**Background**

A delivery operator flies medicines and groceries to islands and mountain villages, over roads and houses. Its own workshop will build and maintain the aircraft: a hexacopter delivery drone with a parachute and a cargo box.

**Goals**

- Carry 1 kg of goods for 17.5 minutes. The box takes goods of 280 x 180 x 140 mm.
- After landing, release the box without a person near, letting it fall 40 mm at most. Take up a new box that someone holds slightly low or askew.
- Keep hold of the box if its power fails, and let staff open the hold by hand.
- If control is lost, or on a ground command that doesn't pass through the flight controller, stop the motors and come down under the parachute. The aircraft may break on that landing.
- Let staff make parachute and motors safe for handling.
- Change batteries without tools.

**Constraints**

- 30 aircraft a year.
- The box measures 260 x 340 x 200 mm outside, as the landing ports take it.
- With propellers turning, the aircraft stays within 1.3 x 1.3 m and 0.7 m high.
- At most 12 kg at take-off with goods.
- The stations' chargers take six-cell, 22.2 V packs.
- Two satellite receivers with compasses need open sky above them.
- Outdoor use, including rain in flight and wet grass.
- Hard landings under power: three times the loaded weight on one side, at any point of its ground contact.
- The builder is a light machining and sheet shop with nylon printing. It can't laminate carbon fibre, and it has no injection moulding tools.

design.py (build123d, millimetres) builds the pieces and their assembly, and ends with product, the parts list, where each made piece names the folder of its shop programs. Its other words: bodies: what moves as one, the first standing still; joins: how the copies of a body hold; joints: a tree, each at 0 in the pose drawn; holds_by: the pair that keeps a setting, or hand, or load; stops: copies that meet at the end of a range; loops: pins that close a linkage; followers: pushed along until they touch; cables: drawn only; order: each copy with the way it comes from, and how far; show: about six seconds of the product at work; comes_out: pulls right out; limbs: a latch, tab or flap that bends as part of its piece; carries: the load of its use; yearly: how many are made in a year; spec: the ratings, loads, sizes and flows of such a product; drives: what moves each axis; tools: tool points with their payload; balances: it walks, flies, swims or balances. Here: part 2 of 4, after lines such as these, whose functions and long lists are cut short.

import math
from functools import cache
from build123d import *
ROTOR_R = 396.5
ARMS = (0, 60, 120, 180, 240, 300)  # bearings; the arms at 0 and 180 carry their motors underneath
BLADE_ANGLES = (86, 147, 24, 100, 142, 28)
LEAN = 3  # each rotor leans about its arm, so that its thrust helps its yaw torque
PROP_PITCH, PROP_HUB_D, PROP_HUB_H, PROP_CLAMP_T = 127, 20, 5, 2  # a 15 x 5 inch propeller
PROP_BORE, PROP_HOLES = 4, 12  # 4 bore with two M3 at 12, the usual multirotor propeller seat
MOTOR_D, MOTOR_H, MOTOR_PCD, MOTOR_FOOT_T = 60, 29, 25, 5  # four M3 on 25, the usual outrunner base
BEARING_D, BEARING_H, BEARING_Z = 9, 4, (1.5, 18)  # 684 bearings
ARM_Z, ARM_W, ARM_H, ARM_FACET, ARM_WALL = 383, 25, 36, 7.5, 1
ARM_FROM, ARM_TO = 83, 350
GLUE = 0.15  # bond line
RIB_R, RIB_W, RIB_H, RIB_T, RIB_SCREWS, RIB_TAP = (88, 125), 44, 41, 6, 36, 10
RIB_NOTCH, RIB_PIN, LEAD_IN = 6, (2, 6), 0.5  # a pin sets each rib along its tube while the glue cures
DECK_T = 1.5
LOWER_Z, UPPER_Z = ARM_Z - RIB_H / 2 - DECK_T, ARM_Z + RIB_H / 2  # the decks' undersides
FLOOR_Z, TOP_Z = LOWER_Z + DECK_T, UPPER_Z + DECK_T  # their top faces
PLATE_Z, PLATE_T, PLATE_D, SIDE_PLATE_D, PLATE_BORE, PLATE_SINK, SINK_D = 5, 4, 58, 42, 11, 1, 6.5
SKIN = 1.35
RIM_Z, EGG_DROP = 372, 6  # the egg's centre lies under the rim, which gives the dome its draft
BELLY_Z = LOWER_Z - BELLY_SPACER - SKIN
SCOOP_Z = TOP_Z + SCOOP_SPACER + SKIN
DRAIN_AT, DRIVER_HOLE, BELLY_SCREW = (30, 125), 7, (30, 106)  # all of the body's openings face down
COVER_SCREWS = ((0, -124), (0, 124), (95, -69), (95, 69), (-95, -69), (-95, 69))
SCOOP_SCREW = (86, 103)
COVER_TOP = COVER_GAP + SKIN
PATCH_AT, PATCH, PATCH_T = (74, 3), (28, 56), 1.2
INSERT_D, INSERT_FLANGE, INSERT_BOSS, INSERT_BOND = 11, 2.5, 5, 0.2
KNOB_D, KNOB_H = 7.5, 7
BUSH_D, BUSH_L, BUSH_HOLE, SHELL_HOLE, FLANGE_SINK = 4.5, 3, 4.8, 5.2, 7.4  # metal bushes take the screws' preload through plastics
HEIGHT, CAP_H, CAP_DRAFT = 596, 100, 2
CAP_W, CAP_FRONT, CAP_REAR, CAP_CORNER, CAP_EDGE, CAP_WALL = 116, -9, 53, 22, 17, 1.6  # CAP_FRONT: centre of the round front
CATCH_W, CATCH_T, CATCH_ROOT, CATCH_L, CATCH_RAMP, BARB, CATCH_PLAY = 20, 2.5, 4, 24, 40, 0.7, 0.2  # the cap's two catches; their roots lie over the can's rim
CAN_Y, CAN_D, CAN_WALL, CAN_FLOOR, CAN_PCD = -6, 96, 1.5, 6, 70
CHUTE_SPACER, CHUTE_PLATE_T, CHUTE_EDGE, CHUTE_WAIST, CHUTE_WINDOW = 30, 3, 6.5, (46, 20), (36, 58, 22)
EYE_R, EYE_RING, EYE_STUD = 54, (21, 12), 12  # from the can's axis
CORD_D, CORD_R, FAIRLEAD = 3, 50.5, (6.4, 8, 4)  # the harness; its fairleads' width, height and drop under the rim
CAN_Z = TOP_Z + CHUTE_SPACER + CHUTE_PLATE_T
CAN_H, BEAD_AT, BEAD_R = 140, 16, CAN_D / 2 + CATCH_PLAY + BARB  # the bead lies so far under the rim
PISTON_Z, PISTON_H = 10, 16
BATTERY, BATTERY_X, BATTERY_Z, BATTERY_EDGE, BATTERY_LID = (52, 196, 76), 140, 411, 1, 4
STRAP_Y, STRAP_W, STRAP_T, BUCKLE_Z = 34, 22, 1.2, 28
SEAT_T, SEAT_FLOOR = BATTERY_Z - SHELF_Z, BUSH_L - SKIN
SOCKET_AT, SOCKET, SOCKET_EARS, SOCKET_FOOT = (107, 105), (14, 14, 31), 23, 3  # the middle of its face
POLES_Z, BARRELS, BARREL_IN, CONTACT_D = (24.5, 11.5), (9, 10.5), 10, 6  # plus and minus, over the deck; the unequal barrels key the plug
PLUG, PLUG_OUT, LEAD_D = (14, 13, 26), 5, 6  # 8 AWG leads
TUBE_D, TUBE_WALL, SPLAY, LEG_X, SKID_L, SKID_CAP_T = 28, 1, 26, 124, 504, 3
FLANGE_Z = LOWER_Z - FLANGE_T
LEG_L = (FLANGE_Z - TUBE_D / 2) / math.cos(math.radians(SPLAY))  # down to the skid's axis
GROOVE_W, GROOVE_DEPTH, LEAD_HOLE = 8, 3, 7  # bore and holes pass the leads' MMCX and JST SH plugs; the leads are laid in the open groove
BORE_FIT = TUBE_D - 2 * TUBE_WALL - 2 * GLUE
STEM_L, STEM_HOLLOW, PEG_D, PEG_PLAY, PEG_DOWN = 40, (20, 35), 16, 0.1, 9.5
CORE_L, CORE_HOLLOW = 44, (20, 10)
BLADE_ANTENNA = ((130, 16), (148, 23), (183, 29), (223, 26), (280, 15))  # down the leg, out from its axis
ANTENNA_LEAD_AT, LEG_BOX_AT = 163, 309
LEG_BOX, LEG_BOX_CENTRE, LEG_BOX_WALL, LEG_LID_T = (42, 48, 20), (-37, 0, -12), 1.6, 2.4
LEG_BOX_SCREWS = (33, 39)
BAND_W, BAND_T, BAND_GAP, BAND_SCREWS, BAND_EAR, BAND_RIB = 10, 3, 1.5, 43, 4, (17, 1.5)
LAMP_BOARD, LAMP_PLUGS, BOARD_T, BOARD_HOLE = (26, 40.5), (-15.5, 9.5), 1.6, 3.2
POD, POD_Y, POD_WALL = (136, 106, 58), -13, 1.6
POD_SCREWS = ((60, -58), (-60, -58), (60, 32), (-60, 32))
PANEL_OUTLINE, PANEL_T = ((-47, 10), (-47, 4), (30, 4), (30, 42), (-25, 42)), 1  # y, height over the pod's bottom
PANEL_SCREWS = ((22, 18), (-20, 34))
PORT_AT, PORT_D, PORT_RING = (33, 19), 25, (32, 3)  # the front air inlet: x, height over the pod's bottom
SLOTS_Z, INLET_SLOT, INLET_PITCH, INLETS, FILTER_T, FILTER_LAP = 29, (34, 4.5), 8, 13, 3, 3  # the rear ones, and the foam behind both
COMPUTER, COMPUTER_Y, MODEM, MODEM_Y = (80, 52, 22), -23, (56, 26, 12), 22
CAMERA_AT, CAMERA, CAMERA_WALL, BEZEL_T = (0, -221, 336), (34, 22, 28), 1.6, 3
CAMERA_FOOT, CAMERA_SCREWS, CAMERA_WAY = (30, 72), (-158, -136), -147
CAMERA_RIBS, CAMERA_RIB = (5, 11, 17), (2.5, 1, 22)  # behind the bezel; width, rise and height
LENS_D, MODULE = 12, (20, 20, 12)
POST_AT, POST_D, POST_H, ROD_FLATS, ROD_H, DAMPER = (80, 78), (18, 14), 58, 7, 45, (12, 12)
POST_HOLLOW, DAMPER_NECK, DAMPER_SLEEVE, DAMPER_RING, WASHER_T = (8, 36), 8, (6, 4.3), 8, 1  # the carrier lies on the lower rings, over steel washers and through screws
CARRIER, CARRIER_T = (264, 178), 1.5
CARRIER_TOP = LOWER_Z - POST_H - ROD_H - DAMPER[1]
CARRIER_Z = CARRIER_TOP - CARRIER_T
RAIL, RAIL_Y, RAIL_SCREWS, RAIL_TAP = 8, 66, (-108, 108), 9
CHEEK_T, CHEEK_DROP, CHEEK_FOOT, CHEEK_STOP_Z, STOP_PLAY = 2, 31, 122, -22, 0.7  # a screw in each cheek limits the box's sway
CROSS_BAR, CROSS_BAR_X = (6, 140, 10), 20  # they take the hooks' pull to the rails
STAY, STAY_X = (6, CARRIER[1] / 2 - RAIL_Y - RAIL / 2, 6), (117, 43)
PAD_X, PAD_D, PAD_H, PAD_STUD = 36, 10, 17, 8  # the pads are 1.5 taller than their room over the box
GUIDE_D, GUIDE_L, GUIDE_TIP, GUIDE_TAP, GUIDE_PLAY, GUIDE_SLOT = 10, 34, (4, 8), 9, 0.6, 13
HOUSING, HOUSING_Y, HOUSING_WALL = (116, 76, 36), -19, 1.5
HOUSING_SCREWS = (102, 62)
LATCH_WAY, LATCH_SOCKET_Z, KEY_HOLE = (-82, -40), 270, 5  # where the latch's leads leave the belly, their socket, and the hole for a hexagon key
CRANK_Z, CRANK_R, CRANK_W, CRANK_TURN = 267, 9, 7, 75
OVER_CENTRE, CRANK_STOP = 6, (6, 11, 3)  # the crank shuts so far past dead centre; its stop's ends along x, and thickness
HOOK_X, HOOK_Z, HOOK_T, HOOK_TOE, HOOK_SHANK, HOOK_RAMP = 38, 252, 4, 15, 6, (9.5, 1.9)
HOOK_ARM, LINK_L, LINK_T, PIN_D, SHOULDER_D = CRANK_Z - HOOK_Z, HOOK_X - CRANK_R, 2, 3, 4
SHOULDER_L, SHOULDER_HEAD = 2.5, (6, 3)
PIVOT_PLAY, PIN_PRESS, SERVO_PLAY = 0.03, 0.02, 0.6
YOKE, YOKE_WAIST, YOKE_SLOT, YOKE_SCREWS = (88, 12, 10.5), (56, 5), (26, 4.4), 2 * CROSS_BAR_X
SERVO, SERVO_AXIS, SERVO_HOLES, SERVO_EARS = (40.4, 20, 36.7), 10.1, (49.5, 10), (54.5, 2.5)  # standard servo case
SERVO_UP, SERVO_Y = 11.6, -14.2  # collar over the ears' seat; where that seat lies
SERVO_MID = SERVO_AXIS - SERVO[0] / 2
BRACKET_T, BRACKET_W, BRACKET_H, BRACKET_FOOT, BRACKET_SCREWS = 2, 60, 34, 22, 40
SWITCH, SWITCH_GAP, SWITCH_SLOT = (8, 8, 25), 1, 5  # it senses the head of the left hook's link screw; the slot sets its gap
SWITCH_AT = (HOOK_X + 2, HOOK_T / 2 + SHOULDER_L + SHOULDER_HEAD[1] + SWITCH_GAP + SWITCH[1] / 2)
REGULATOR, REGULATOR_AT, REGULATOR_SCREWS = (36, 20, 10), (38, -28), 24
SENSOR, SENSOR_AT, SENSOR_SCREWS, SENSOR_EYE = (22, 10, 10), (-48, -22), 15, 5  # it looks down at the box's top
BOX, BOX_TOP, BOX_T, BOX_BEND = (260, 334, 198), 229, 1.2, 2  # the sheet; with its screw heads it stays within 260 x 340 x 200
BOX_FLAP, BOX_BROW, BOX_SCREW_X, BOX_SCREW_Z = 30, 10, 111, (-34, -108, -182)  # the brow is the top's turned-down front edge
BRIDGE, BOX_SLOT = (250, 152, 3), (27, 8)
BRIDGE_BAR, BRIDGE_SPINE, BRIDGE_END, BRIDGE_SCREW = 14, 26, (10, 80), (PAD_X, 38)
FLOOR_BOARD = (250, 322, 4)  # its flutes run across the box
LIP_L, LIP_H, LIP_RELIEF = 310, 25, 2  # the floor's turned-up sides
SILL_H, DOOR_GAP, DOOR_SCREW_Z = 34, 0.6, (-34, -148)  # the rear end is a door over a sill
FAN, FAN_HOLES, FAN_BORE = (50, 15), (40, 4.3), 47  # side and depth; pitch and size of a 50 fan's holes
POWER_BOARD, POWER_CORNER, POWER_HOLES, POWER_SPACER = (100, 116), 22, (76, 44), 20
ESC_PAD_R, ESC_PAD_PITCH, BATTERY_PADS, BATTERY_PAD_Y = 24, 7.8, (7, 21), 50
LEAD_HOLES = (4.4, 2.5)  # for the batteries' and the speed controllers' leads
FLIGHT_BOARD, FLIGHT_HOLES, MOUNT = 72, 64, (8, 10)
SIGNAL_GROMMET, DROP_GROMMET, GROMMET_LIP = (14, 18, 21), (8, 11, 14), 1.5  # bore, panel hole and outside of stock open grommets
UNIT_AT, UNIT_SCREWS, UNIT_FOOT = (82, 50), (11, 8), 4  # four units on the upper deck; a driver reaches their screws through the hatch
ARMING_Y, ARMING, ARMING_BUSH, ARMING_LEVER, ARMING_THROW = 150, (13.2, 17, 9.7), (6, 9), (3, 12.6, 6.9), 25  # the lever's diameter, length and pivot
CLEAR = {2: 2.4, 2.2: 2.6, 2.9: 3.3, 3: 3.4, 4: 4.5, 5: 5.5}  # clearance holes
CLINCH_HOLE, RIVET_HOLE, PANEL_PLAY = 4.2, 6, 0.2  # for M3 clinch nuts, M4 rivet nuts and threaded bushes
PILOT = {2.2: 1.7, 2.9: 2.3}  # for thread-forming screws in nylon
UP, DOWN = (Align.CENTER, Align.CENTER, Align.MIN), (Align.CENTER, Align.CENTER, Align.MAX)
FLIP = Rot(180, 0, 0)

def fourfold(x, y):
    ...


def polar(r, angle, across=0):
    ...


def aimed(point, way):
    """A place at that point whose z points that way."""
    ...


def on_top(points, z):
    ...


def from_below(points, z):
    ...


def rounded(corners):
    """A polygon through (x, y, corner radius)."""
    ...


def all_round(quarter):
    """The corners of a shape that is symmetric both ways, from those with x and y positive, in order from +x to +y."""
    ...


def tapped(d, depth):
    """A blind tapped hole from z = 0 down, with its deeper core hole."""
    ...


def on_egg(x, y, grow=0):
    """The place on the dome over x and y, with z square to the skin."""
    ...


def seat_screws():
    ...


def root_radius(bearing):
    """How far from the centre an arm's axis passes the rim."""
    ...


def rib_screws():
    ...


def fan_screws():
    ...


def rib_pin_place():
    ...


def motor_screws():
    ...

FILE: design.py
def make_skid_core():
    """It is bonded in the middle of the skid, and takes the stem's peg across its axis."""
    with BuildPart() as core:
        Cylinder(BORE_FIT / 2, CORE_L)
        chamfer(core.edges().filter_by(GeomType.CIRCLE), LEAD_IN)
        with Locations(Pos(0, 0, CORE_L / 2), FLIP * Pos(0, 0, CORE_L / 2)):
            Hole(CORE_HOLLOW[0] / 2, CORE_HOLLOW[1])
        Cylinder(PEG_D / 2, TUBE_D, rotation=(90, 0, 0), mode=Mode.SUBTRACT)
    return core.part


def make_skid_tube():
    with BuildPart() as tube:
        with BuildSketch(Plane.XZ):
            Circle(TUBE_D / 2)
            Circle(TUBE_D / 2 - TUBE_WALL, mode=Mode.SUBTRACT)
        extrude(amount=SKID_L / 2, both=True)
        Cylinder(PEG_D / 2 + GLUE, TUBE_D, align=UP, mode=Mode.SUBTRACT)
    return tube.part


def make_skid_cap():
    """Its three fins are drawn as the tube squeezes them."""
    bore = TUBE_D / 2 - TUBE_WALL
    with BuildPart() as cap:
        Cylinder(TUBE_D / 2, SKID_CAP_T, align=UP)
        fillet(cap.edges().group_by(Axis.Z)[-1], 2)
        Cylinder(bore - 1.2, 14, align=DOWN)
        with Locations(*[(0, 0, -z) for z in (3, 7, 11)]):
            Cylinder(bore + 0.02, 1.5, align=DOWN)
        Cylinder(bore - 2.7, 14, align=DOWN, mode=Mode.SUBTRACT)
    return cap.part


def make_blade_antenna():
    with BuildPart() as antenna:
        with BuildSketch(Plane.XZ):
            with BuildLine():
                edge = Spline(*[(-out, -down) for down, out in BLADE_ANTENNA])
                Polyline(edge @ 1, (0, (edge @ 1).Y), (0, (edge @ 0).Y), edge @ 0)
            make_face()
        extrude(amount=6, both=True)
        Cylinder(TUBE_D / 2 + 0.1, LEG_L, align=DOWN, mode=Mode.SUBTRACT)
    return antenna.part


def clamp_band(side, ear):
    """Half of the band round the leg, on the inner (-1) or outer (1) side."""
    with BuildSketch() as band:
        Circle(TUBE_D / 2 + BAND_T)
        RectangleRounded(2 * ear + BAND_GAP, BAND_SCREWS + 9, 1.5)
        if side < 0:
            Rectangle(22, 22, align=(Align.MAX, Align.CENTER))  # out to the box
        Circle(TUBE_D / 2, mode=Mode.SUBTRACT)
        split(bisect_by=Plane.YZ.offset(side * BAND_GAP / 2), keep=Keep.TOP if side > 0 else Keep.BOTTOM)
    return band.sketch


def make_leg_box():
    """It stands level; its origin is on the leg's axis."""
    leg = Rot(0, -SPLAY, 0)
    x, _, z = LEG_BOX_CENTRE
    with BuildPart() as box:
        with Locations(LEG_BOX_CENTRE):
            Box(*LEG_BOX)
        fillet(box.edges().filter_by(Axis.Z), 3)
        chamfer(box.edges().group_by(Axis.Z)[-1], 0.8)
        extrude(leg * clamp_band(-1, 8), amount=BAND_W / 2, both=True)
        with BuildSketch(Plane.XY.offset(z - LEG_BOX[2] / 2)):
            with Locations((x, 0)):
                Rectangle(LEG_BOX[0] - 2 * LEG_BOX_WALL, LEG_BOX[1] - 2 * LEG_BOX_WALL)
                with GridLocations(LEG_BOX_SCREWS[0] + 2, LEG_BOX_SCREWS[1] + 2, 2, 2):
                    RectangleRounded(8, 8, 2, mode=Mode.SUBTRACT)
                with GridLocations(*LEG_BOX_SCREWS, 2, 2):
                    Circle(PILOT[2.2] / 2)
        extrude(amount=LEG_BOX[2] - LEG_BOX_WALL, mode=Mode.SUBTRACT)
        with Locations(leg * Rot(0, 90, 0)):
            Hole(LEAD_HOLE / 2, 26)
            with GridLocations(0, BAND_SCREWS, 1, 2):
                Hole(PILOT[2.9] / 2, 10)
    return box.part


def make_leg_clamp():
    with BuildPart() as clamp:
        extrude(clamp_band(1, BAND_EAR), amount=BAND_W / 2, both=True)
        for z in (-BAND_W / 2, BAND_W / 2 - BAND_RIB[1]):
            with BuildSketch(Plane.XY.offset(z)):
                with Locations((BAND_GAP / 2, 0)):
                    RectangleRounded(BAND_RIB[0], BAND_SCREWS + 13, 1.5, align=(Align.MIN, Align.CENTER))
                Circle(TUBE_D / 2, mode=Mode.SUBTRACT)
            extrude(amount=BAND_RIB[1])
        with Locations(Rot(0, 90, 0)):
            with GridLocations(0, BAND_SCREWS, 1, 2):
                Cylinder(CLEAR[2.9] / 2, 20, mode=Mode.SUBTRACT)
    return clamp.part


def make_leg_box_lid():
    with BuildPart() as lid:
        with BuildSketch():
            RectangleRounded(LEG_BOX[0] + 2, LEG_BOX[1] + 2, 4)
            Circle(LENS_D / 2 + GLUE, mode=Mode.SUBTRACT)
            with GridLocations(*LEG_BOX_SCREWS, 2, 2):
                Circle(CLEAR[2.2] / 2, mode=Mode.SUBTRACT)
        extrude(amount=LEG_LID_T)
    return lid.part


def make_camera_module():
    """Its lens points to -z."""
    with BuildPart() as module:
        Box(*MODULE, align=UP)
        Cylinder(LENS_D / 2, 5, align=DOWN)
        with Locations((0, 0, -5)):
            Cone(LENS_D / 2 - 1, 3, 1.5, align=UP, mode=Mode.SUBTRACT)
    return module.part


# ---- Under the belly


def bezel_screws():
    return fourfold(CAMERA[0] / 2 - 3.4, CAMERA[2] / 2 - 3.4)


def make_camera_housing():
    """Its origin is the middle of its open front."""
    wide, long, high = CAMERA
    seat, way = BELLY_Z - CAMERA_AT[2], CAMERA_WAY - CAMERA_AT[1]
    with BuildPart() as housing:
        with BuildSketch(Plane.XZ):
            RectangleRounded(wide, high, 3)
        extrude(amount=-long)
        with Locations(*[(0, y) for y in CAMERA_RIBS]):
            Box(wide + 2 * CAMERA_RIB[1], CAMERA_RIB[0], CAMERA_RIB[2])
        with BuildSketch(Plane.YZ):  # the bracket back to the belly's flat
            Polygon((long, 2 - high / 2), (long + 34, 2 - high / 2), (long + CAMERA_FOOT[1], seat - 12), (long + CAMERA_FOOT[1], seat), (long, seat), align=None)
        extrude(amount=CAMERA_FOOT[0] / 2 - 4, both=True)
        with BuildSketch(Plane.XZ):
            Rectangle(wide - 2 * CAMERA_WALL, high - 2 * CAMERA_WALL)
            with Locations(*fourfold(wide / 2 - 2.4, high / 2 - 2.4)):
                RectangleRounded(8, 8, 2, mode=Mode.SUBTRACT)
            with Locations(*bezel_screws()):
                Circle(PILOT[2.2] / 2)
        extrude(amount=CAMERA_WALL - long, mode=Mode.SUBTRACT)
        with BuildSketch(Plane.XZ):
            with Locations((0, -4)):
                RectangleRounded(18, 10, 2)  # cable way
        extrude(amount=-long - 34, mode=Mode.SUBTRACT)
        with BuildSketch(Plane.YZ):
            Polygon((long + 30, -7), (way + 4, -1), (way + 4, seat), (way - 6, seat), (way - 6, 1.5), (long + 30, 1), align=None)
        extrude(amount=3, both=True, mode=Mode.SUBTRACT)
        with Locations(*[(0, y - CAMERA_AT[1], seat) for y in CAMERA_SCREWS]):
            Cylinder(PILOT[2.9] / 2, 9, align=DOWN, mode=Mode.SUBTRACT)
    return housing.part


def make_camera_bezel():
    with BuildPart() as bezel:
        with BuildSketch():
            RectangleRounded(CAMERA[0], CAMERA[2], 3)
            Circle(LENS_D / 2 + GLUE, mode=Mode.SUBTRACT)
            with Locations(*bezel_screws()):
                Circle(CLEAR[2.2] / 2, mode=Mode.SUBTRACT)
        extrude(amount=BEZEL_T)
    return bezel.part


def module_screws():
    """Those of computer and modem, in the pod's floor."""
    return [(side * (size[0] / 2 - 6), y) for size, y in ((COMPUTER, COMPUTER_Y), (MODEM, MODEM_Y)) for side in (1, -1)]


def make_link_pod():
    """Its origin is on its bottom, under the aircraft's centre."""
    wide, long, high = POD
    front = POD_Y - long / 2
    with BuildPart() as pod:
        with BuildSketch():
            with Locations((0, POD_Y)):
                RectangleRounded(wide, long, 8)
        extrude(amount=high)
        chamfer(pod.edges().group_by(Axis.Z)[0], 1)
        with BuildSketch(Plane.XY.offset(POD_WALL)):
            with Locations((0, POD_Y)):
                RectangleRounded(wide - 2 * POD_WALL, long - 2 * POD_WALL, 8 - POD_WALL)
        extrude(amount=high, mode=Mode.SUBTRACT)
        with BuildSketch(Plane.XY.offset(high)):
            with Locations(*[(x + math.copysign(0.5, x), y + math.copysign(0.5, y)) for x, y in POD_SCREWS]):
                RectangleRounded(13, 13, 5)
        extrude(amount=-8)
        with Locations(*from_below(POD_SCREWS, 0)):  # the driver goes in through the floor, where water drains too
            CounterBoreHole(BUSH_HOLE / 2, FLANGE_SINK / 2, high + SKIN - BUSH_L)
        with Locations(*[aimed((side * wide / 2, y, z), (side, 0, 0)) for y, z in PANEL_SCREWS for side in (1, -1)]):
            Cylinder(3.5, 9, align=DOWN)
            Hole(PILOT[2.9] / 2, 9)
        with Locations(aimed((PORT_AT[0], front, PORT_AT[1]), (0, -1, 0))):
            Cylinder(PORT_RING[0] / 2, PORT_RING[1], align=UP)
            Cylinder(PORT_D / 2, 8, mode=Mode.SUBTRACT)
        with BuildSketch(Plane.XZ.offset(-POD_Y - long / 2)):
            with Locations((0, SLOTS_Z)):
                with GridLocations(INLET_PITCH, 0, INLETS, 1):
                    SlotOverall(*INLET_SLOT, rotation=90)
        extrude(amount=POD_WALL, mode=Mode.SUBTRACT)
        with Locations(*module_screws()):
            Hole(CLEAR[3] / 2, POD_WALL)
    return pod.part


def make_front_filter():
    """Open-cell foam that lets air in and stops drops."""
    with BuildPart() as pad:
        Cylinder(PORT_D / 2 + FILTER_LAP, FILTER_T, align=UP)
    return pad.part


def make_rear_filter():
    with BuildPart() as pad:
        with BuildSketch():
            RectangleRounded((INLETS - 1) * INLET_PITCH + INLET_SLOT[1] + 2 * FILTER_LAP, INLET_SLOT[0] + 2 * FILTER_LAP, 3)
        extrude(amount=FILTER_T)
    return pad.part


def make_pod_panel():
    with BuildPart() as panel:
        with BuildSketch():
            add(rounded([(y, z, 2) for y, z in PANEL_OUTLINE]))
            with Locations(*PANEL_SCREWS):
                Circle(CLEAR[2.9] / 2, mode=Mode.SUBTRACT)
        extrude(amount=PANEL_T)
    return panel.part


def finned_case(size, fins=0):
    with BuildPart() as case:
        Box(*size, align=UP)
        fillet(case.edges().filter_by(Axis.Z), 2)
        if fins:
            with Locations((0, 0, size[2])):
                with GridLocations(0, size[1] / (fins + 1), 1, fins):
                    Box(size[0] / 2, 1.6, 2.5, align=DOWN, mode=Mode.SUBTRACT)
    return case.part


def cased_unit(size, screws, fins=0):
    """A bought electronic unit with two tapped holes underneath."""
    with BuildPart() as unit:
        add(finned_case(size, fins))
        with GridLocations(screws, 0, 2, 1):
            Cylinder(3 / 2, 6, align=UP, mode=Mode.SUBTRACT)
    return unit.part


def deck_unit(size, screws, foot, fins=0):
    """A bought electronic unit that is screwed down from above, at one end."""
    with BuildPart() as unit:
        add(finned_case(size, fins))
        with Locations(*[(screws[0], side * screws[1], size[2]) for side in (1, -1)]):
            CounterBoreHole(CLEAR[3] / 2, 3.1, size[2] - foot)
    return unit.part


def make_fan():
    """Frame and rotor in one."""
    side, deep = FAN
    with BuildPart() as fan:
        with BuildSketch():
            RectangleRounded(side, side, 4)
            Circle(FAN_BORE / 2, mode=Mode.SUBTRACT)
            Circle(12)
            with PolarLocations(17.5, 7):
                Rectangle(13.5, 3, rotation=25)
            with Locations(*fan_screws()):
                Circle(FAN_HOLES[1] / 2, mode=Mode.SUBTRACT)
        extrude(amount=deep)
    return fan.part


def make_arming_switch():
    """Its origin is on the belly's floor, and its bush points down."""
    with BuildPart() as switch:
        Box(*ARMING, align=UP)
        Cylinder(ARMING_BUSH[0] / 2, ARMING_BUSH[1], align=DOWN)
        with Locations(Pos(0, 0, -ARMING_BUSH[1]) * FLIP):
            Hole(2, 4.5)
        with Locations((0, 0, ARMING[2])):
            with GridLocations(4.7, 4.8, 3, 3):
                Box(0.8, 2, 4.2, align=UP)  # terminals
    return switch.part


def make_arming_lever():
    """Its origin is its pivot; it is pulled out of its lock to be thrown."""
    d, long, _ = ARMING_LEVER
    with BuildPart() as lever:
        Sphere(1.95)
        Cylinder(d / 2, long, align=DOWN)
        fillet(lever.edges().group_by(Axis.Z)[0], 1)
    return lever.part


# ---- Carrier and latch


def make_post_sleeve():
    """Its origin is its top."""
    with BuildPart() as post:
        Cone(POST_D[1] / 2, POST_D[0] / 2, POST_H, align=DOWN)
        CounterBoreHole(CLEAR[4] / 2, POST_HOLLOW[0] / 2, POST_HOLLOW[1])
    return post.part


def make_carrier_damper():
    """The upper half of a centre-bonded mount, with its neck in the plate and its steel sleeve down to the washer."""
    with BuildPart() as damper:
        Cylinder(DAMPER[0] / 2, DAMPER[1], align=UP)
        Cylinder(DAMPER_NECK / 2, CARRIER_T, align=DOWN)
        Cylinder(DAMPER_SLEEVE[0] / 2, CARRIER_T + DAMPER_RING, align=DOWN)
        Hole(DAMPER_SLEEVE[1] / 2)
    return damper.part


def stay_places():
    return [place for x in STAY_X for place in fourfold(x, RAIL_Y + RAIL / 2 + STAY[1] / 2)]


GUIDES = ((0, RAIL_Y), (0, -RAIL_Y))


def bracket_screws():
    return [(SERVO_MID + side * BRACKET_SCREWS / 2, SERVO_Y - BRACKET_FOOT + 6) for side in (1, -1)]


def housing_screws():
    return [(x, y + HOUSING_Y) for x, y in fourfold(HOUSING_SCREWS[0] / 2, HOUSING_SCREWS[1] / 2)]


def carrier_screws():
    """The M3 screws that go up through the carrier plate: rails, cross bars with rails and yoke, servo bracket, and regulator and box sensor."""
    rails, bars = [(x, side * RAIL_Y) for side in (1, -1) for x in RAIL_SCREWS], [*fourfold(CROSS_BAR_X, RAIL_Y), (CROSS_BAR_X, 0), (-CROSS_BAR_X, 0)]
    units = [(x, y + end * pitch / 2) for (x, y), pitch in ((REGULATOR_AT, REGULATOR_SCREWS), (SENSOR_AT, SENSOR_SCREWS)) for end in (1, -1)]
    return rails, bars, bracket_screws(), units


def make_carrier_plate():
    with BuildPart() as plate:
        with BuildSketch():
            RectangleRounded(*CARRIER, 2)
            with Locations((92, 0), (-92, 0)):
                RectangleRounded(58, 116, 8, mode=Mode.SUBTRACT)
            with Locations((0, 40)):
                RectangleRounded(108, 36, 8, mode=Mode.SUBTRACT)
            with Locations(*fourfold(61, 80), *fourfold(97, 80), *fourfold(17, 80)):
                SlotOverall(14, 8, mode=Mode.SUBTRACT)
            with PolarLocations(HOOK_X + 2.5, 2):
                RectangleRounded(26, HOOK_T + 2, 1, mode=Mode.SUBTRACT)
            with Locations(*sum(carrier_screws(), []), *housing_screws(), *fourfold(PAD_X, RAIL_Y), *GUIDES):
                Circle(CLEAR[3] / 2, mode=Mode.SUBTRACT)
            with Locations(SWITCH_AT):
                SlotOverall(SWITCH_SLOT, CLEAR[3], rotation=90, mode=Mode.SUBTRACT)
            with Locations(SENSOR_AT):
                Circle(SENSOR_EYE / 2, mode=Mode.SUBTRACT)
            with Locations(*fourfold(*POST_AT)):
                Circle(DAMPER_NECK / 2, mode=Mode.SUBTRACT)
        extrude(amount=CARRIER_T)
    return plate.part


def rail_ends():
    return [aimed((side * CARRIER[0] / 2, 0, 0), (side, 0, 0)) for side in (1, -1)]


def rail_holes():
    """Tapped right through: from above, and from the side for the stays."""
    upright = [Pos(x, 0, RAIL / 2) for x in sorted((*RAIL_SCREWS, PAD_X, -PAD_X, CROSS_BAR_X, -CROSS_BAR_X))]
    return upright + [aimed((side * x, RAIL / 2, (STAY[2] - RAIL) / 2), (0, 1, 0)) for x in STAY_X for side in (1, -1)]


def make_carrier_rail():
    with BuildPart() as rail:
        Box(CARRIER[0], RAIL, RAIL)
        with Locations(*rail_ends()):
            add(tapped(4, RAIL_TAP), mode=Mode.SUBTRACT)
        with Locations(*rail_holes()):
            Hole(3 / 2, RAIL)
        Hole(CLEAR[3] / 2)
    return rail.part


def make_cross_bar():
    with BuildPart() as bar:
        Box(*CROSS_BAR)
        with GridLocations(0, RAIL_Y, 1, 3):
            Hole(CLEAR[3] / 2)
    return bar.part


def make_rail_stay():
    """It is screwed to the rail's side and holds the plate's edge down."""
    with BuildPart() as stay:
        Box(*STAY)
        with Locations(Rot(90, 0, 0)):
            Hole(CLEAR[3] / 2)
    return stay.part


def make_guide_pin():
    """It finds the box as it is lifted to the hooks; its origin is its top."""
    r = GUIDE_D / 2
    with BuildPart() as pin:
        with BuildSketch(Plane.XZ):
            Polygon((0, 0), (r, 0), (r, GUIDE_TIP[1] - GUIDE_L), (GUIDE_TIP[0] / 2, -GUIDE_L), (0, -GUIDE_L), align=None)
        revolve(axis=Axis.Z)
        add(tapped(3, GUIDE_TAP), mode=Mode.SUBTRACT)
    return pin.part


def make_carrier_cheek():
    """The pierced plate that guides the box's side; y = 0 is the carrier plate's top."""
    wide, ear = CARRIER[1] / 2, RAIL + 2
    half = [(CHEEK_FOOT / 2, -CHEEK_DROP, 2), (wide, -2, 1), (RAIL_Y + 8, ear, 2), (RAIL_Y - 6, ear, 2), (RAIL_Y - 16, 0, 4)]
    with BuildPart() as cheek:
        with BuildSketch():
            add(rounded([*half, *[(-x, y, r) for x, y, r in half[::-1]]]))
            for side in (1, -1):
                add(rounded([(side * 40, -24, 2), (side * 57, -24, 2), (side * 71, -8, 2), (side * 40, -8, 2)][::side]), mode=Mode.SUBTRACT)
            with Locations((18, -16), (-18, -16)):
                RectangleRounded(24, 16, 2, mode=Mode.SUBTRACT)
            with Locations((RAIL_Y, RAIL / 2), (-RAIL_Y, RAIL / 2)):
                Circle(CLEAR[4] / 2, mode=Mode.SUBTRACT)
            with Locations((0, CHEEK_STOP_Z)):
                Circle(CLINCH_HOLE / 2, mode=Mode.SUBTRACT)
        extrude(amount=CHEEK_T)
    return cheek.part


def make_latch_housing():
    wide, long, high = HOUSING
    with BuildPart() as housing:
        with BuildSketch():
            RectangleRounded(wide, long, 9)
        extrude(amount=high)
        fillet(housing.edges().group_by(Axis.Z)[-1], 4)
        for z in (0, 12):
            with BuildSketch(Plane.XY.offset(z)):
                RectangleRounded(wide + 3, long + 3, 10.5)  # beads
            extrude(amount=3)
        with BuildSketch():
            RectangleRounded(wide - 2 * HOUSING_WALL, long - 2 * HOUSING_WALL, 9 - HOUSING_WALL)
        room = extrude(amount=high - HOUSING_WALL, mode=Mode.PRIVATE)
        add(room.solid().fillet(4 - HOUSING_WALL, room.edges().group_by(Axis.Z)[-1]), mode=Mode.SUBTRACT)
        with BuildSketch():
            with GridLocations(HOUSING_SCREWS[0] + 2, HOUSING_SCREWS[1] + 2, 2, 2):
                Circle(5.2)
            with GridLocations(*HOUSING_SCREWS, 2, 2):
                Circle(PILOT[2.9] / 2, mode=Mode.SUBTRACT)
        extrude(amount=10)
        with Locations(aimed((-wide / 2, LATCH_WAY[1] - HOUSING_Y, LATCH_SOCKET_Z - CARRIER_TOP), (-1, 0, 0))):
            Hole((8 + PANEL_PLAY) / 2, HOUSING_WALL)  # for the M8 socket
        with Locations(aimed((0, long / 2, CRANK_Z - CARRIER_TOP), (0, 1, 0))):
            Hole(KEY_HOLE / 2, HOUSING_WALL)  # a hexagon key in the crank's screw opens the hooks without power
    return housing.part


def make_latch_socket():
    """Its origin is on the housing's wall."""
    with BuildPart() as socket:
        Cylinder(5.5, 2.5, align=UP)
        Cylinder(8 / 2, 9.5, align=UP)
        Cylinder(8 / 2, 7, align=DOWN)
    return socket.part


def make_latch_plug():
    """Its origin is the socket's, and its leads leave along y."""
    out = -LATCH_WAY[0] - HOUSING[0] / 2
    with BuildPart() as plug:
        with Locations((0, 0, 3.5)):
            Cylinder(5.5, out + 2.5, align=UP)
            Cylinder(8 / 2, 6, align=UP, mode=Mode.SUBTRACT)
        with Locations(aimed((0, 0, out), (0, 1, 0))):
            Cylinder(4.5, 15, align=UP)
    return plug.part


def make_latch_yoke():
    """It carries both hooks, and the stop on which the crank shuts."""
    long, wide, high = YOKE
    (near, far, thick), past = CRANK_STOP, math.radians(OVER_CENTRE)
    under = CRANK_Z - CARRIER_TOP - CRANK_W / 2 / math.cos(past)
    with BuildPart() as yoke:
        with BuildSketch():
            Rectangle(long, wide)
            with PolarLocations(YOKE_SLOT[0] + 15, 2):
                SlotOverall(30, YOKE_SLOT[1], mode=Mode.SUBTRACT)
        extrude(amount=high)
        with Locations((0, 0, YOKE_WAIST[1])):
            Box(YOKE_WAIST[0], wide, high, align=UP, mode=Mode.SUBTRACT)
        with BuildSketch(Plane.XZ):  # the stop, whose top lies along the shut crank's underside
            Polygon((near, YOKE_WAIST[1] - 1), (far, YOKE_WAIST[1] - 1), (far, under - far * math.tan(past)), (near, under - near * math.tan(past)), align=None)
        extrude(amount=thick / 2, both=True)
        with GridLocations(YOKE_SCREWS, 0, 2, 1):
            Hole(3 / 2)
        with Locations(*[(side * HOOK_X, 0, HOOK_Z - CARRIER_TOP) for side in (1, -1)]):
            Cylinder((PIN_D - PIN_PRESS) / 2, wide, rotation=(90, 0, 0), mode=Mode.SUBTRACT)
    return yoke.part


def make_hook():
    """Its origin is its pivot, and +x points away from the other hook. As it shuts, its pointed toe finds the box up to 5 low and lifts it against the pads."""
    toe = BOX_TOP - BOX_T - BRIDGE[2] - HOOK_Z
    out = 0.5 + HOOK_SHANK
    with BuildPart() as hook:
        with BuildSketch():
            add(rounded([(HOOK_RAMP[0] - HOOK_TOE, toe, 10), (-HOOK_TOE, toe - HOOK_RAMP[1], 0.3), (-3, toe - 6, 6), (out, toe - 6, 3), (out, -6, 4), (3.6, 5, 4), (3.6, HOOK_ARM + 3.6, 3.5), (-3.6, HOOK_ARM + 3.6, 3.5), (-3.6, -4, 3), (0.5, -10, 3), (0.5, toe, 0.4)]))
            Circle((PIN_D + PIVOT_PLAY) / 2, mode=Mode.SUBTRACT)
            with Locations((0, HOOK_ARM)):
                Circle(3 / 2, mode=Mode.SUBTRACT)
        extrude(amount=HOOK_T)
    return hook.part


def make_latch_link():
    with BuildPart() as link:
        with BuildSketch():
            SlotCenterToCenter(LINK_L, 8)
            with GridLocations(LINK_L, 0, 2, 1):
                Circle((SHOULDER_D + PIVOT_PLAY) / 2, mode=Mode.SUBTRACT)
        extrude(amount=LINK_T)
    return link.part


def servo_holes():
    return [(SERVO_MID + x, y) for x, y in fourfold(SERVO_HOLES[0] / 2, SERVO_HOLES[1] / 2)]


def make_servo_bracket():
    """Its origin is under the servo's seat, and its foot points to -y."""
    t = BRACKET_T
    with BuildPart() as bracket:
        extrude(Plane.YZ * rounded([(0, 0, 2 * t), (0, BRACKET_H, 0), (-t, BRACKET_H, 0), (-t, t, t), (-BRACKET_FOOT, t, 0), (-BRACKET_FOOT, 0, 0)]), amount=BRACKET_W / 2, both=True)
        with BuildSketch(Plane.XZ):
            with Locations((0, CRANK_Z - CARRIER_TOP)):
                Rectangle(SERVO[0] + SERVO_PLAY, SERVO[1] + SERVO_PLAY)
                with GridLocations(*SERVO_HOLES, 2, 2):
                    Circle(CLEAR[3] / 2)
        extrude(amount=t, mode=Mode.SUBTRACT)
        with Locations(*[(x - SERVO_MID, y - SERVO_Y) for x, y in bracket_screws()]):
            Hole(CLEAR[3] / 2)
    return bracket.part


def make_servo_case():
    long, wide, high = SERVO
    with BuildPart() as case:
        with Locations((SERVO_MID, 0, 10)):
            Box(long, wide, high, align=DOWN)
        fillet(case.edges().filter_by(Axis.Z), 1)
        with BuildSketch():
            with Locations((SERVO_MID, 0)):
                RectangleRounded(SERVO_EARS[0], wide, 1.6)
            with Locations(*servo_holes()):
                Circle(3.6 / 2, mode=Mode.SUBTRACT)
        extrude(amount=SERVO_EARS[1])
        Cylinder(6.5, SERVO_UP, align=UP)
        with Locations((0, 0, SERVO_UP)):
            Hole(3, 4)
    return case.part


def make_servo_crank():
    """The output spline with its metal double horn and that horn's screw."""
    with BuildPart() as crank:
        with BuildSketch(Plane.XY.offset(-SERVO_Y - HOOK_T / 2)):
            SlotCenterToCenter(2 * CRANK_R, CRANK_W)
            Circle(5)
            with GridLocations(2 * CRANK_R, 0, 2, 1):
                Circle(3 / 2, mode=Mode.SUBTRACT)
        extrude(amount=HOOK_T)
        with Locations((0, 0, SERVO_UP - 4)):
            Cylinder(5.9 / 2, 6, align=UP)
        with Locations((0, 0, HOOK_T / 2 - SERVO_Y)):
            Cylinder(5.5 / 2, 3, align=UP)
        with BuildSketch(Plane.XY.offset(HOOK_T / 2 - SERVO_Y + 3)):
            RegularPolygon(2.5 / 2, 6, major_radius=False)
        extrude(amount=-2, mode=Mode.SUBTRACT)
    return crank.part


def make_latch_switch():
    with BuildPart() as switch:
        Box(*SWITCH, align=UP)
        Cylinder(3 / 2, 6, align=UP, mode=Mode.SUBTRACT)
    return switch.part


# ---- Parcel box; its origin is the middle of its top


def channel(wide, high, t):
    """A U of sheet, open downward, with its back at y = 0."""
    w, r = wide / 2, BOX_BEND
    return rounded([(w, -high, 0), (w, 0, r + t), (-w, 0, r + t), (-w, -high, 0), (t - w, -high, 0), (t - w, -t, r), (w - t, -t, r), (w - t, -high, 0)])


def latch_openings():
    with BuildSketch() as slots:
        with PolarLocations(HOOK_X + BOX_SLOT[0] / 2, 2):
            Rectangle(*BOX_SLOT)
        with Locations(GUIDES[0]):
            Circle((GUIDE_D + GUIDE_PLAY) / 2)
        with Locations(GUIDES[1]):
            SlotOverall(GUIDE_SLOT, GUIDE_D + GUIDE_PLAY, rotation=90)  # the box may grow in the warm
    return slots.sketch


def end_screws(end, heights):
    return [aimed((side * BOX_SCREW_X, end * BOX[1] / 2, z), (0, end, 0)) for side in (1, -1) for z in heights]


def box_screws():
    """Six in the front end, and two in the rear sill."""
    return end_screws(-1, BOX_SCREW_Z) + end_screws(1, BOX_SCREW_Z[-1:])


def door_screws():
    return end_screws(1, DOOR_SCREW_Z)


HOOD_L = BOX[1] - 2 * BOX_T - 2  # over its flaps, which leave room for the rivet nuts' heads
HOOD_FLAT = HOOD_L - 2 * (BOX_BEND + BOX_T)  # between their bends
HOOD_REAR = BOX[1] / 2 - BOX_T - 0.1  # the top reaches the door
FLAP_Z = (-8, 8 - BOX[2])


def make_box_hood():
    """Top and sides, with a flap at each upright edge and a brow over the front end."""
    wide, _, high = BOX
    t, r, x, y, front = BOX_T, BOX_BEND, wide / 2, HOOD_L / 2, -BOX[1] / 2
    with BuildPart() as hood:
        extrude(Plane.XZ * channel(wide, high, t), amount=HOOD_FLAT / 2, both=True)
        for sx, sy in fourfold(1, 1):
            flap = [(x, y - r - t - 1, 0), (x, y, r + t), (x - BOX_FLAP, y, 0), (x - BOX_FLAP, y - t, 0), (x - t, y - t, r), (x - t, y - r - t - 1, 0)]
            extrude(rounded([(sx * a, sy * b, c) for a, b, c in flap]).moved(Pos(0, 0, FLAP_Z[1])), amount=FLAP_Z[0] - FLAP_Z[1], dir=(0, 0, 1))
        top = [(HOOD_REAR, 0, 0), (front, 0, r + t), (front, -BOX_BROW, 0), (front + t, -BOX_BROW, 0), (front + t, -t, r), (HOOD_REAR, -t, 0)]
        extrude(Plane.YZ * rounded(top), amount=x - r - t, both=True)
        extrude(latch_openings(), amount=-t, mode=Mode.SUBTRACT)
        with Locations(*fourfold(*BRIDGE_SCREW)):
            Hole(CLEAR[3] / 2, t)
        with Locations(*box_screws(), *door_screws()):
            Hole(RIVET_HOLE / 2, 5)
    return hood.part


TRAY_W, FRONT_H, DOOR_H = BOX[0] - 2 * BOX_T - 0.6, BOX[2] - BOX_BROW - DOOR_GAP, BOX[2] - SILL_H - DOOR_GAP


def make_box_tray():
    """Floor, front end and rear sill; the lips along the floor carry the parcel's weight to the ends."""
    t, r, floor = BOX_T, BOX_BEND, -BOX[2]
    with BuildPart() as tray:
        extrude(Plane((0, 0, floor), (0, -1, 0), (1, 0, 0)) * channel(BOX[1], FRONT_H, t), amount=TRAY_W / 2, both=True)
        with Locations((0, BOX[1] / 2, floor + SILL_H)):
            Box(BOX[0], 10, BOX[2], align=UP, mode=Mode.SUBTRACT)
        with Locations((0, 0, floor)):
            with GridLocations(TRAY_W, 0, 2, 1):
                Box(2 * (r + t), LIP_L + 2 * LIP_RELIEF, 4 * t, mode=Mode.SUBTRACT)
        extrude(Plane((0, 0, floor), (1, 0, 0), (0, 1, 0)) * channel(TRAY_W, LIP_H, t), amount=LIP_L / 2, both=True)
        with Locations(*box_screws()):
            Hole(CLEAR[4] / 2, 5)
    return tray.part


def make_box_door():
    """Its origin is the middle of its upper edge."""
    with BuildPart() as door:
        with BuildSketch():
            RectangleRounded(TRAY_W, DOOR_H, 2, align=(Align.CENTER, Align.MAX))
            with Locations(*[(side * BOX_SCREW_X, z) for side in (1, -1) for z in DOOR_SCREW_Z]):
                Circle(CLEAR[4] / 2, mode=Mode.SUBTRACT)
        extrude(amount=BOX_T)
    return door.part


def make_box_bridge():
    """A frame under the box's top: the hooks lift it, the pads bear on it, and its spine reaches out to both sides."""
    with BuildPart() as bridge:
        with BuildSketch():
            RectangleRounded(2 * PAD_X + BRIDGE_BAR, BRIDGE[1], 6)
            RectangleRounded(2 * PAD_X - BRIDGE_BAR, BRIDGE[1] - 2 * BRIDGE_BAR - 10, 6, mode=Mode.SUBTRACT)
            Rectangle(BRIDGE[0] - BRIDGE_END[0], BRIDGE_SPINE)
            with GridLocations(BRIDGE[0] - BRIDGE_END[0], 0, 2, 1):
                RectangleRounded(*BRIDGE_END, 4)
            add(latch_openings(), mode=Mode.SUBTRACT)
            with Locations(*fourfold(*BRIDGE_SCREW)):
                Circle(3 / 2, mode=Mode.SUBTRACT)
        extrude(amount=BRIDGE[2])
    return bridge.part


def make_floor_board():
    """Twin-wall board, drawn without its flutes."""
    with BuildPart() as board:
        Box(*FLOOR_BOARD, align=UP)
    return board.part

# ---- Batteries


def make_battery():
    with BuildPart() as battery:
        Box(*BATTERY, align=UP)
        fillet(battery.edges(), BATTERY_EDGE)
        for end in (1, -1):  # the seams of its two end lids
            with BuildSketch(Plane.XZ.offset(end * (BATTERY[1] / 2 - BATTERY_LID))):
                with Locations((0, BATTERY[2] / 2)):
                    Rectangle(BATTERY[0], BATTERY[2])
                    RectangleRounded(BATTERY[0] - 1, BATTERY[2] - 1, BATTERY_EDGE, mode=Mode.SUBTRACT)
            extrude(amount=0.3, both=True, mode=Mode.SUBTRACT)
    return battery.part


def make_battery_seat():
    """Its origin is on the shelf, under the battery's middle."""
    wide, long, _ = BATTERY
    screws = [(x - BATTERY_X, y) for x, y in seat_screws() if x > 0]
    with BuildPart() as seat:
        Box(wide, long, SEAT_T, align=UP)
        with Locations((wide / 2 - 10, 0)):
            with GridLocations(0, long + 2.4, 1, 2):
                Box(20, 2, SEAT_T + 2.5, align=UP)  # end stops
            Box(20, long + 1, SEAT_T, align=UP)
        with BuildSketch(Plane.XZ):
            Rectangle(wide + 2, 2 * SEAT_T - 0.1)
            with Locations((0, STRAP_T + 0.2 + SEAT_T)):
                RectangleRounded(wide, 2 * SEAT_T, BATTERY_EDGE, mode=Mode.SUBTRACT)
        strap_way = extrude(amount=STRAP_W / 2 + 0.5, both=True, mode=Mode.PRIVATE)
        with GridLocations(0, 2 * STRAP_Y, 1, 2):
            add(strap_way, mode=Mode.SUBTRACT)
        with BuildSketch():
            with Locations((5, 72), (5, -72)):
                RectangleRounded(30, 40, 5)
            with Locations((7, 0)):
                RectangleRounded(26, 34, 5)
        extrude(amount=SEAT_T, mode=Mode.SUBTRACT)
        with Locations(*[(x, y, SEAT_T) for x, y in screws]):
            CounterBoreHole(BUSH_HOLE / 2, FLANGE_SINK / 2, SEAT_T - SEAT_FLOOR)
    return seat.part


def make_battery_strap():
    """Its origin is the battery's bottom; the buckle lies on +x."""
    wide, _, high = BATTERY
    low = STRAP_T + 0.2 - SEAT_T
    with BuildPart() as strap:
        with BuildSketch(Plane.XZ):
            with Locations((0, (high + low) / 2)):
                RectangleRounded(wide + 2 * STRAP_T, high - low + 2 * STRAP_T, BATTERY_EDGE + STRAP_T)
            add(rounded([(wide / 2, 2, 0), (wide / 2 + 3.5, 2, 1), (wide / 2 + 4.5, BUCKLE_Z, 0), (wide / 2 + 3, high + 4, 8), (-wide / 4, high + STRAP_T + 0.4, 0), (-wide / 4, high, 0)]))  # the tail, laid back on itself
            with Locations((0, (high + low) / 2)):
                RectangleRounded(wide, high - low, BATTERY_EDGE, mode=Mode.SUBTRACT)
        extrude(amount=STRAP_W / 2, both=True)
        with BuildSketch(Plane.YZ.offset(wide / 2 + 2)):
            with Locations((0, BUCKLE_Z)):
                RectangleRounded(STRAP_W + 5, 10, 2.5)
                RectangleRounded(STRAP_W - 1, 4, 1, mode=Mode.SUBTRACT)
        extrude(amount=4)
    return strap.part


def make_battery_socket():
    """The dead half, with its pins at the bottom of two unequal wells."""
    with BuildPart() as socket:
        with Locations((-SOCKET[0] / 2, 0)):
            Box(*SOCKET, align=UP)
            Box(SOCKET[0], SOCKET_EARS + 8, SOCKET_FOOT, align=UP)
            with GridLocations(0, SOCKET_EARS, 1, 2):
                Hole(CLEAR[3] / 2)
        for z, d in zip(POLES_Z, BARRELS):
            with Locations(aimed((0, 0, z), (1, 0, 0))):
                CounterSinkHole(d / 2 + 0.15, d / 2 + 0.6, BARREL_IN, 90)
            with Locations(aimed((-BARREL_IN, 0, z), (1, 0, 0))):
                Cylinder(CONTACT_D / 2 + 0.01, BARREL_IN - 1.5, align=UP)
    return socket.part


def make_battery_plug():
    """The live half, whose contacts lie sunk in insulating barrels; its origin is the socket's."""
    with BuildPart() as plug:
        with Locations((PLUG_OUT + PLUG[0] / 2, 0, sum(POLES_Z) / 2)):
            Box(*PLUG)
        fillet(plug.edges().filter_by(Axis.X), 4)
        for z, d in zip(POLES_Z, BARRELS):
            with Locations(aimed((-BARREL_IN, 0, z), (-1, 0, 0))):
                Cylinder(d / 2, BARREL_IN + PLUG_OUT, align=DOWN)
                CounterBoreHole(CONTACT_D / 2, CONTACT_D / 2 + 0.3, 2, BARREL_IN)
    return plug.part


# ---- Parachute, all of it


def can_screws():
    return [polar(CAN_PCD / 2, 90 * k) for k in range(4)]


def chute_posts():
    """They stand in the inner ribs of the four slanted arms, so that recoil and opening shock go straight into the frame."""
    return [polar(RIB_R[0], bearing, side * RIB_SCREWS / 2) for bearing in ARMS if bearing % 180 for side in (1, -1)]


EYES = ((0, CAN_Y + EYE_R), (0, CAN_Y - EYE_R))


def make_parachute_plate():
    with BuildPart() as plate:
        with BuildSketch():
            corners = [(*polar(RIB_R[0] + CHUTE_EDGE, ARMS[1], side * (RIB_SCREWS / 2 + CHUTE_EDGE)), CHUTE_EDGE) for side in (-1, 1)]
            add(rounded(all_round([(*CHUTE_WAIST, 20), *corners])))
            with Locations((0, CAN_Y)):
                Circle(27, mode=Mode.SUBTRACT)
            with Locations(*fourfold(*CHUTE_WINDOW[:2])):
                Circle(CHUTE_WINDOW[2] / 2, mode=Mode.SUBTRACT)
            for d, spots in ((3, chute_posts()), (4, [(x, y + CAN_Y) for x, y in can_screws()]), (5, EYES)):
                with Locations(*spots):
                    Circle(CLEAR[d] / 2, mode=Mode.SUBTRACT)
        extrude(amount=CHUTE_PLATE_T)
    return plate.part


def make_parachute_can():
    """With the gas generator in its floor, a lip that stops the piston, a bead for the cap, and a fairlead for each leg of the harness."""
    r, bore, bead = CAN_D / 2, CAN_D / 2 - CAN_WALL, CAN_H - BEAD_AT
    ramp, (wide, high, drop) = (BEAD_R - r) / math.tan(math.radians(CATCH_RAMP)), FAIRLEAD
    with BuildPart() as can:
        with BuildSketch(Plane.XZ):
            Polygon((0, 0), (r, 0), (r, bead - ramp), (BEAD_R, bead), (BEAD_R, bead + 1), (r, bead + 3), (r, CAN_H), (bore - 1.5, CAN_H), (bore - 1.5, CAN_H - 2), (bore, CAN_H - 2), (bore, PISTON_Z), (bore - 2, PISTON_Z), (bore - 2, CAN_FLOOR + 2), (9, CAN_FLOOR + 2), (9, PISTON_Z + 10), (0, PISTON_Z + 10), align=None)
        revolve(axis=Axis.Z)
        with BuildSketch(Plane.XY.offset(CAN_H - drop)):
            with PolarLocations(CORD_R, 2, 90):
                Circle(wide / 2)
                Rectangle(CORD_R - bore - 0.5, wide, align=(Align.MAX, Align.CENTER))
        extrude(amount=-high)
        with Locations((0, CORD_R, CAN_H - drop), (0, -CORD_R, CAN_H - drop)):
            CounterSinkHole(CORD_D / 2 + 0.3, CORD_D / 2 + 0.9, high, 60)
        with Locations(*can_screws()):
            Cylinder(4 / 2, CAN_FLOOR + 1, align=UP, mode=Mode.SUBTRACT)
    return can.part


def make_parachute_piston():
    with BuildPart() as piston:
        Cylinder(CAN_D / 2 - CAN_WALL - 0.05, PISTON_H, align=UP)
        Cylinder(CAN_D / 2 - CAN_WALL - 2, PISTON_H - 3, align=UP, mode=Mode.SUBTRACT)
    return piston.part


def make_parachute_canopy():
    """The packed canopy in its bag, which the cap holds down."""
    packed, folds, r = HEIGHT - CAP_WALL - CAN_Z - PISTON_Z - PISTON_H, 6, CAN_D / 2 - CAN_WALL - 2
    with BuildPart() as canopy:
        Cylinder(r, packed, align=UP)
        fillet(canopy.edges().group_by(Axis.Z)[-1], 8)
        with Locations(*[(0, 0, k * packed / folds) for k in range(1, folds)]):
            Torus(r, 2, mode=Mode.SUBTRACT)
    return canopy.part


def make_eye_bolt():
    outside, inside = EYE_RING
    with BuildPart() as bolt:
        Cylinder(5 / 2, EYE_STUD, align=DOWN)
        Cylinder(5, 3.5, align=UP)
        with Locations((0, 0, outside / 2 + 0.5)):
            Torus((outside + inside) / 4, (outside - inside) / 4, rotation=(90, 0, 0))
    return bolt.part


# ---- Boards


def power_board_outline():
    w, h, cut = POWER_BOARD[0] / 2, POWER_BOARD[1] / 2, POWER_CORNER
    return [c[:2] for c in all_round([(w, h - cut, 0), (w - cut, h, 0)])]


def esc_pads(bearing):
    """Plus and minus of that arm's speed controller."""
    return [polar(ESC_PAD_R, bearing, side * ESC_PAD_PITCH / 2) for side in (1, -1)]


def make_power_board():
    with BuildPart() as board:
        with BuildSketch():
            Polygon(*power_board_outline(), align=None)
            with GridLocations(*POWER_HOLES, 2, 2):
                Circle(BOARD_HOLE / 2, mode=Mode.SUBTRACT)
            with Locations(*[(side * x, BATTERY_PAD_Y) for x in BATTERY_PADS for side in (1, -1)]):
                Circle(LEAD_HOLES[0] / 2, mode=Mode.SUBTRACT)
            with Locations(*[pad for bearing in ARMS for pad in esc_pads(bearing)]):
                Circle(LEAD_HOLES[1] / 2, mode=Mode.SUBTRACT)
        extrude(amount=BOARD_T)
    return board.part


def make_flight_board():
    with BuildPart() as board:
        with BuildSketch():
            Rectangle(FLIGHT_BOARD, FLIGHT_BOARD)
            with GridLocations(FLIGHT_HOLES, FLIGHT_HOLES, 2, 2):
                Circle(BOARD_HOLE / 2, mode=Mode.SUBTRACT)
        extrude(amount=BOARD_T)
    return board.part


# ---- Standard parts

HEADS = {("cap", 3): (5.5, 3, 2.5), ("cap", 4): (7, 4, 3), ("button", 3): (5.7, 1.65, 2), ("button", 4): (7.6, 2.2, 2.5), ("flange", 3): (6.9, 1.65, 2), ("pan", 2.2): (4.2, 1.8, 0), ("pan", 2.9): (5.5, 2.4, 0)}  # diameter, height, key


@cache
def make_screw(kind, d, length):
    head, high, key = HEADS[kind, d]
    with BuildPart() as screw:
        Cylinder(d / 2, length, align=DOWN)
        chamfer(screw.edges().group_by(Axis.Z)[0], 0.12 * d)
        Cylinder(head / 2, high, align=UP)
        fillet(screw.edges().group_by(Axis.Z)[-1], {"cap": 0.1, "pan": 0.5, "button": 0.85, "flange": 0.85}[kind] * high)
        with BuildSketch(Plane.XY.offset(high)):
            if key:
                RegularPolygon(key / 2, 6, major_radius=False)
            else:
                Rectangle(0.5 * head, 0.12 * head)
                Rectangle(0.12 * head, 0.5 * head)
        extrude(amount=-0.55 * high, mode=Mode.SUBTRACT)
    return screw.part


def make_thumb_screw():
    with BuildPart() as screw:
        Cylinder(3 / 2, 8, align=DOWN)
        Cylinder(2.75, KNOB_H, align=UP)
        with Locations((0, 0, KNOB_H)):
            Cylinder(KNOB_D / 2, 4, align=DOWN)
        fillet(screw.edges().group_by(Axis.Z)[-1], 1.5)
    return screw.part


def make_door_screw():
    """DIN 653 M4 x 12."""
    with BuildPart() as screw:
        Cylinder(4 / 2, 12, align=DOWN)
        Cylinder(16 / 2, 3.5, align=UP)
        chamfer(screw.edges().group_by(Axis.Z)[-1], 0.4)
    return screw.part


def make_shoulder_screw():
    """Its origin is the shoulder's end."""
    with BuildPart() as screw:
        Cylinder(3 / 2, HOOK_T, align=DOWN)
        Cylinder(SHOULDER_D / 2 - 0.01, SHOULDER_L, align=UP)
        with Locations((0, 0, SHOULDER_L)):
            Cylinder(SHOULDER_HEAD[0] / 2, SHOULDER_HEAD[1], align=UP)
        with BuildSketch(Plane.XY.offset(SHOULDER_L + SHOULDER_HEAD[1])):
            RegularPolygon(1, 6, major_radius=False)
        extrude(amount=-2, mode=Mode.SUBTRACT)
    return screw.part


def make_standoff():
    """Six-sided, with a stud below and a tapped hole above."""
    with BuildPart() as standoff:
        with BuildSketch():
            RegularPolygon(5.5 / 2, 6, major_radius=False)
        extrude(amount=CHUTE_SPACER)
        Cylinder(3 / 2, 6, align=DOWN)
        with Locations((0, 0, CHUTE_SPACER)):
            Hole(3 / 2, 8)
    return standoff.part


def make_lock_nut(d, flats, steel, high):
    with BuildPart() as nut:
        with BuildSketch():
            RegularPolygon(flats / 2, 6, major_radius=False)
        extrude(amount=steel)
        Cylinder(flats / 2 - 0.3, high, align=UP)
        Hole(d / 2)
    return nut.part


def make_hexagon(d, flats, high):
    """A panel nut, or a spacer that is tapped right through."""
    with BuildPart() as nut:
        with BuildSketch():
            RegularPolygon(flats / 2, 6, major_radius=False)
        extrude(amount=high)
        Hole(d / 2)
    return nut.part


def make_clinch_nut():
    with BuildPart() as nut:
        Cylinder(6.3 / 2, 1.5, align=UP)
        Cylinder(CLINCH_HOLE / 2, 0.9, align=DOWN)
        Cylinder(3 / 2, 6, mode=Mode.SUBTRACT)
    return nut.part


def make_grommet(bore, hole, outside):
    """Its groove starts at z = 0 and takes a deck."""
    with BuildPart() as grommet:
        with Locations((0, 0, -GROMMET_LIP), (0, 0, DECK_T)):
            Cylinder(outside / 2, GROMMET_LIP, align=UP)
        Cylinder(hole / 2, DECK_T, align=UP)
        Cylinder(bore / 2, 10, mode=Mode.SUBTRACT)
        levels = grommet.edges().filter_by(GeomType.CIRCLE).group_by(Axis.Z)
        fillet(levels[0] + levels[-1], 1)
    return grommet.part


def make_rivet_nut():
    with BuildPart() as nut:
        Cylinder(9 / 2, 1, align=UP)
        Cylinder(RIVET_HOLE / 2, 10, align=DOWN)
        Hole(4 / 2)
        Hole(4.7 / 2, 5.5)  # the neck that folds
    return nut.part


def make_spacer(outside, bore, length):
    with BuildPart() as spacer:
        Cylinder(outside / 2, length, align=UP)
        Hole(bore / 2)
    return spacer.part


def make_buffer(size, d, stud=0, holes=()):
    """A rubber mount on z = 0, with a stud on top and tapped holes at the heights given."""
    wide, high = size
    with BuildPart() as buffer:
        Cylinder(wide / 2, high, align=UP)
        Cylinder(d / 2, high + stud, align=UP)
        for z in holes:
            with Locations((0, 0, z)):
                Cylinder(d / 2, 2 * (d + 1), mode=Mode.SUBTRACT)
    return buffer.part


def make_dowel(d, length):
    with BuildPart() as dowel:
        Cylinder(d / 2, length, align=UP)
        chamfer(dowel.edges().filter_by(GeomType.CIRCLE), d / 10)
    return dowel.part


# ---- Where everything stands

SHELLS = Pos(0, 0, RIM_Z)
HANDS = (1, -1) * 3  # 1 turns anticlockwise, seen from above
UPRIGHT = [-1 if bearing % 180 == 0 else 1 for bearing in ARMS]
ARM = [Rot(0, 0, bearing) * Pos(0, 0, ARM_Z) for bearing in ARMS]
ROTOR = [arm * Pos(ROTOR_R, 0, 0) * Rot(hand * LEAN, 0, 0) for arm, hand in zip(ARM, HANDS)]
OVER = [Rot(0 if up > 0 else 180, 0, 0) for up in UPRIGHT]
MOTOR = [rotor * over * Pos(0, 0, PLATE_Z + PLATE_T) for rotor, over in zip(ROTOR, OVER)]
BELL = [motor * Rot(0, 0, up * (blade - bearing)) for motor, up, blade, bearing in zip(MOTOR, UPRIGHT, BLADE_ANGLES, ARMS)]
PROP = [bell * Pos(0, 0, MOTOR_H + PROP_HUB_H / 2) * over for bell, over in zip(BELL, OVER)]
TIP = [arm * Pos(ARM_TO, 0, 0) * over for arm, over in zip(ARM, OVER)]
ROOT = [arm * Pos(root_radius(bearing), 0, 0) for arm, bearing in zip(ARM, ARMS)]
SIDES, DIAGONALS = (0, 3), (1, 2, 4, 5)
MAST = [ROTOR[0], ROTOR[3] * Rot(0, 0, 180)]
BOTH = [Rot(0, 0, 0), Rot(0, 0, 180)]
FLANGE = [side * Pos(LEG_X, 0, FLANGE_Z) for side in BOTH]
LEG = [flange * Rot(0, -SPLAY, 0) for flange in FLANGE]
SKID = [leg * Pos(0, 0, -LEG_L) for leg in LEG]
BAND = LEG[0] * Pos(0, 0, -LEG_BOX_AT)
LEVEL = BAND * Rot(0, SPLAY, 0)
LEG_LID = LEVEL * Pos(LEG_BOX_CENTRE) * Pos(0, 0, -LEG_BOX[2] / 2 - LEG_LID_T)
POD_AT = Pos(0, 0, BELLY_Z - POD[2])
BEZEL = Pos(CAMERA_AT) * Rot(90, 0, 0)
PACK = [side * Pos(BATTERY_X, 0, BATTERY_Z) for side in BOTH]
SERVO_AT = Pos(0, SERVO_Y, CRANK_Z) * Rot(-90, 0, 0)
PARCEL = Pos(0, 0, BOX_TOP)
CAN = Pos(0, CAN_Y, CAN_Z)
UNITS = [Pos(x, y, TOP_Z) * Rot(0, 0, 0 if x < 0 else 180) for x, y in fourfold(*UNIT_AT)]
BELLY_FLOOR = BELLY_Z + SKIN
LEVER = Pos(0, ARMING_Y, BELLY_FLOOR - ARMING_LEVER[2]) * Rot(0, -ARMING_THROW / 2, 0)
LATCH_SOCKET = Plane((-HOUSING[0] / 2, LATCH_WAY[1], LATCH_SOCKET_Z), (0, -1, 0), (-1, 0, 0)).location
RIBS = [arm * Plane.YZ.offset(r - RIB_T / 2).location for arm in ARM for r in RIB_R]
CHEEK_STOP = [side * aimed((CARRIER[0] / 2 + CHEEK_T, 0, CARRIER_TOP + CHEEK_STOP_Z), (1, 0, 0)) for side in BOTH]
WASHER_Z = CARRIER_Z - DAMPER_RING - WASHER_T

SIDE_RIB_SCREWS = [(x, y) for x, y in rib_screws() if abs(y) < RIB_W / 2]
OTHER_RIB_SCREWS = [(x, y) for x, y in rib_screws() if abs(y) > RIB_W / 2]
RAIL_HOLES, BAR_HOLES, BRACKET_HOLES, UNIT_HOLES = carrier_screws()
BELLY_POSTS = [*POD_SCREWS, *fourfold(*BELLY_SCREW)]
POWER_POSTS, FLIGHT_POSTS = fourfold(POWER_HOLES[0] / 2, POWER_HOLES[1] / 2), fourfold(FLIGHT_HOLES / 2, FLIGHT_HOLES / 2)
POSTS, SCOOP_SPOTS = fourfold(*POST_AT), fourfold(*SCOOP_SCREW)

PLACES = {
    "Lower deck": [Pos(0, 0, LOWER_Z)],
    "Upper deck": [Pos(0, 0, UPPER_Z)],
    "Dome": [SHELLS],
    "Belly": [SHELLS],
    "Top cover": [SHELLS],
    "Cover patch": [SHELLS * Pos(on_egg(*PATCH_AT, COVER_TOP).position)],
    "Cover gasket": [SHELLS],
    "Coaming": [SHELLS],
    "Cover insert": [SHELLS * on_egg(x, y) * Pos(0, 0, -SKIN - INSERT_BOND) for x, y in COVER_SCREWS],
    "Thumb screw": [SHELLS * on_egg(x, y) * Pos(0, 0, COVER_TOP + 0.05) for x, y in COVER_SCREWS] + on_top(SCOOP_SPOTS, SCOOP_Z),
    "Dome spacer": on_top(SCOOP_SPOTS, TOP_Z),
    "Arm tube": [arm * Pos(ARM_FROM, 0, 0) for arm in ARM],
    "Arm rib": RIBS,
    "Rib pin": [rib * rib_pin_place() * FLIP for rib in RIBS],
    "Side collar": [ROOT[0], ROOT[3]],
    "Rear left collar": [ROOT[1], ROOT[4]],
    "Rear right collar": [ROOT[2], ROOT[5]],
    "Side cradle": [ROOT[0], ROOT[3]],
    "Rear left cradle": [ROOT[1], ROOT[4]],
    "Rear right cradle": [ROOT[2], ROOT[5]],
    "Anticlockwise nose": TIP[::2],
    "Clockwise nose": TIP[1::2],
    "Motor plate": [MOTOR[k] * Pos(0, 0, -PLATE_T) for k in DIAGONALS],
    "Side motor plate": [MOTOR[k] * Pos(0, 0, -PLATE_T) for k in SIDES],
    "Motor base": MOTOR,
    "Motor stator": MOTOR,
    "Motor bearing": [motor * Pos(0, 0, z) for motor in MOTOR for z in BEARING_Z],
    "Motor bell": BELL,
    "Anticlockwise propeller": PROP[::2],
    "Clockwise propeller": PROP[1::2],
    "Propeller clamp": [bell * Pos(0, 0, MOTOR_H + PROP_HUB_H) for bell in BELL],
    "Propeller screw, thread lock": [bell * Pos(side * PROP_HOLES / 2, 0, MOTOR_H + PROP_HUB_H + PROP_CLAMP_T) for bell in BELL for side in (1, -1)],
    "Motor screw, thread lock": [MOTOR[k] * place for k in DIAGONALS for place in from_below(motor_screws(), PLATE_SINK - PLATE_T)],
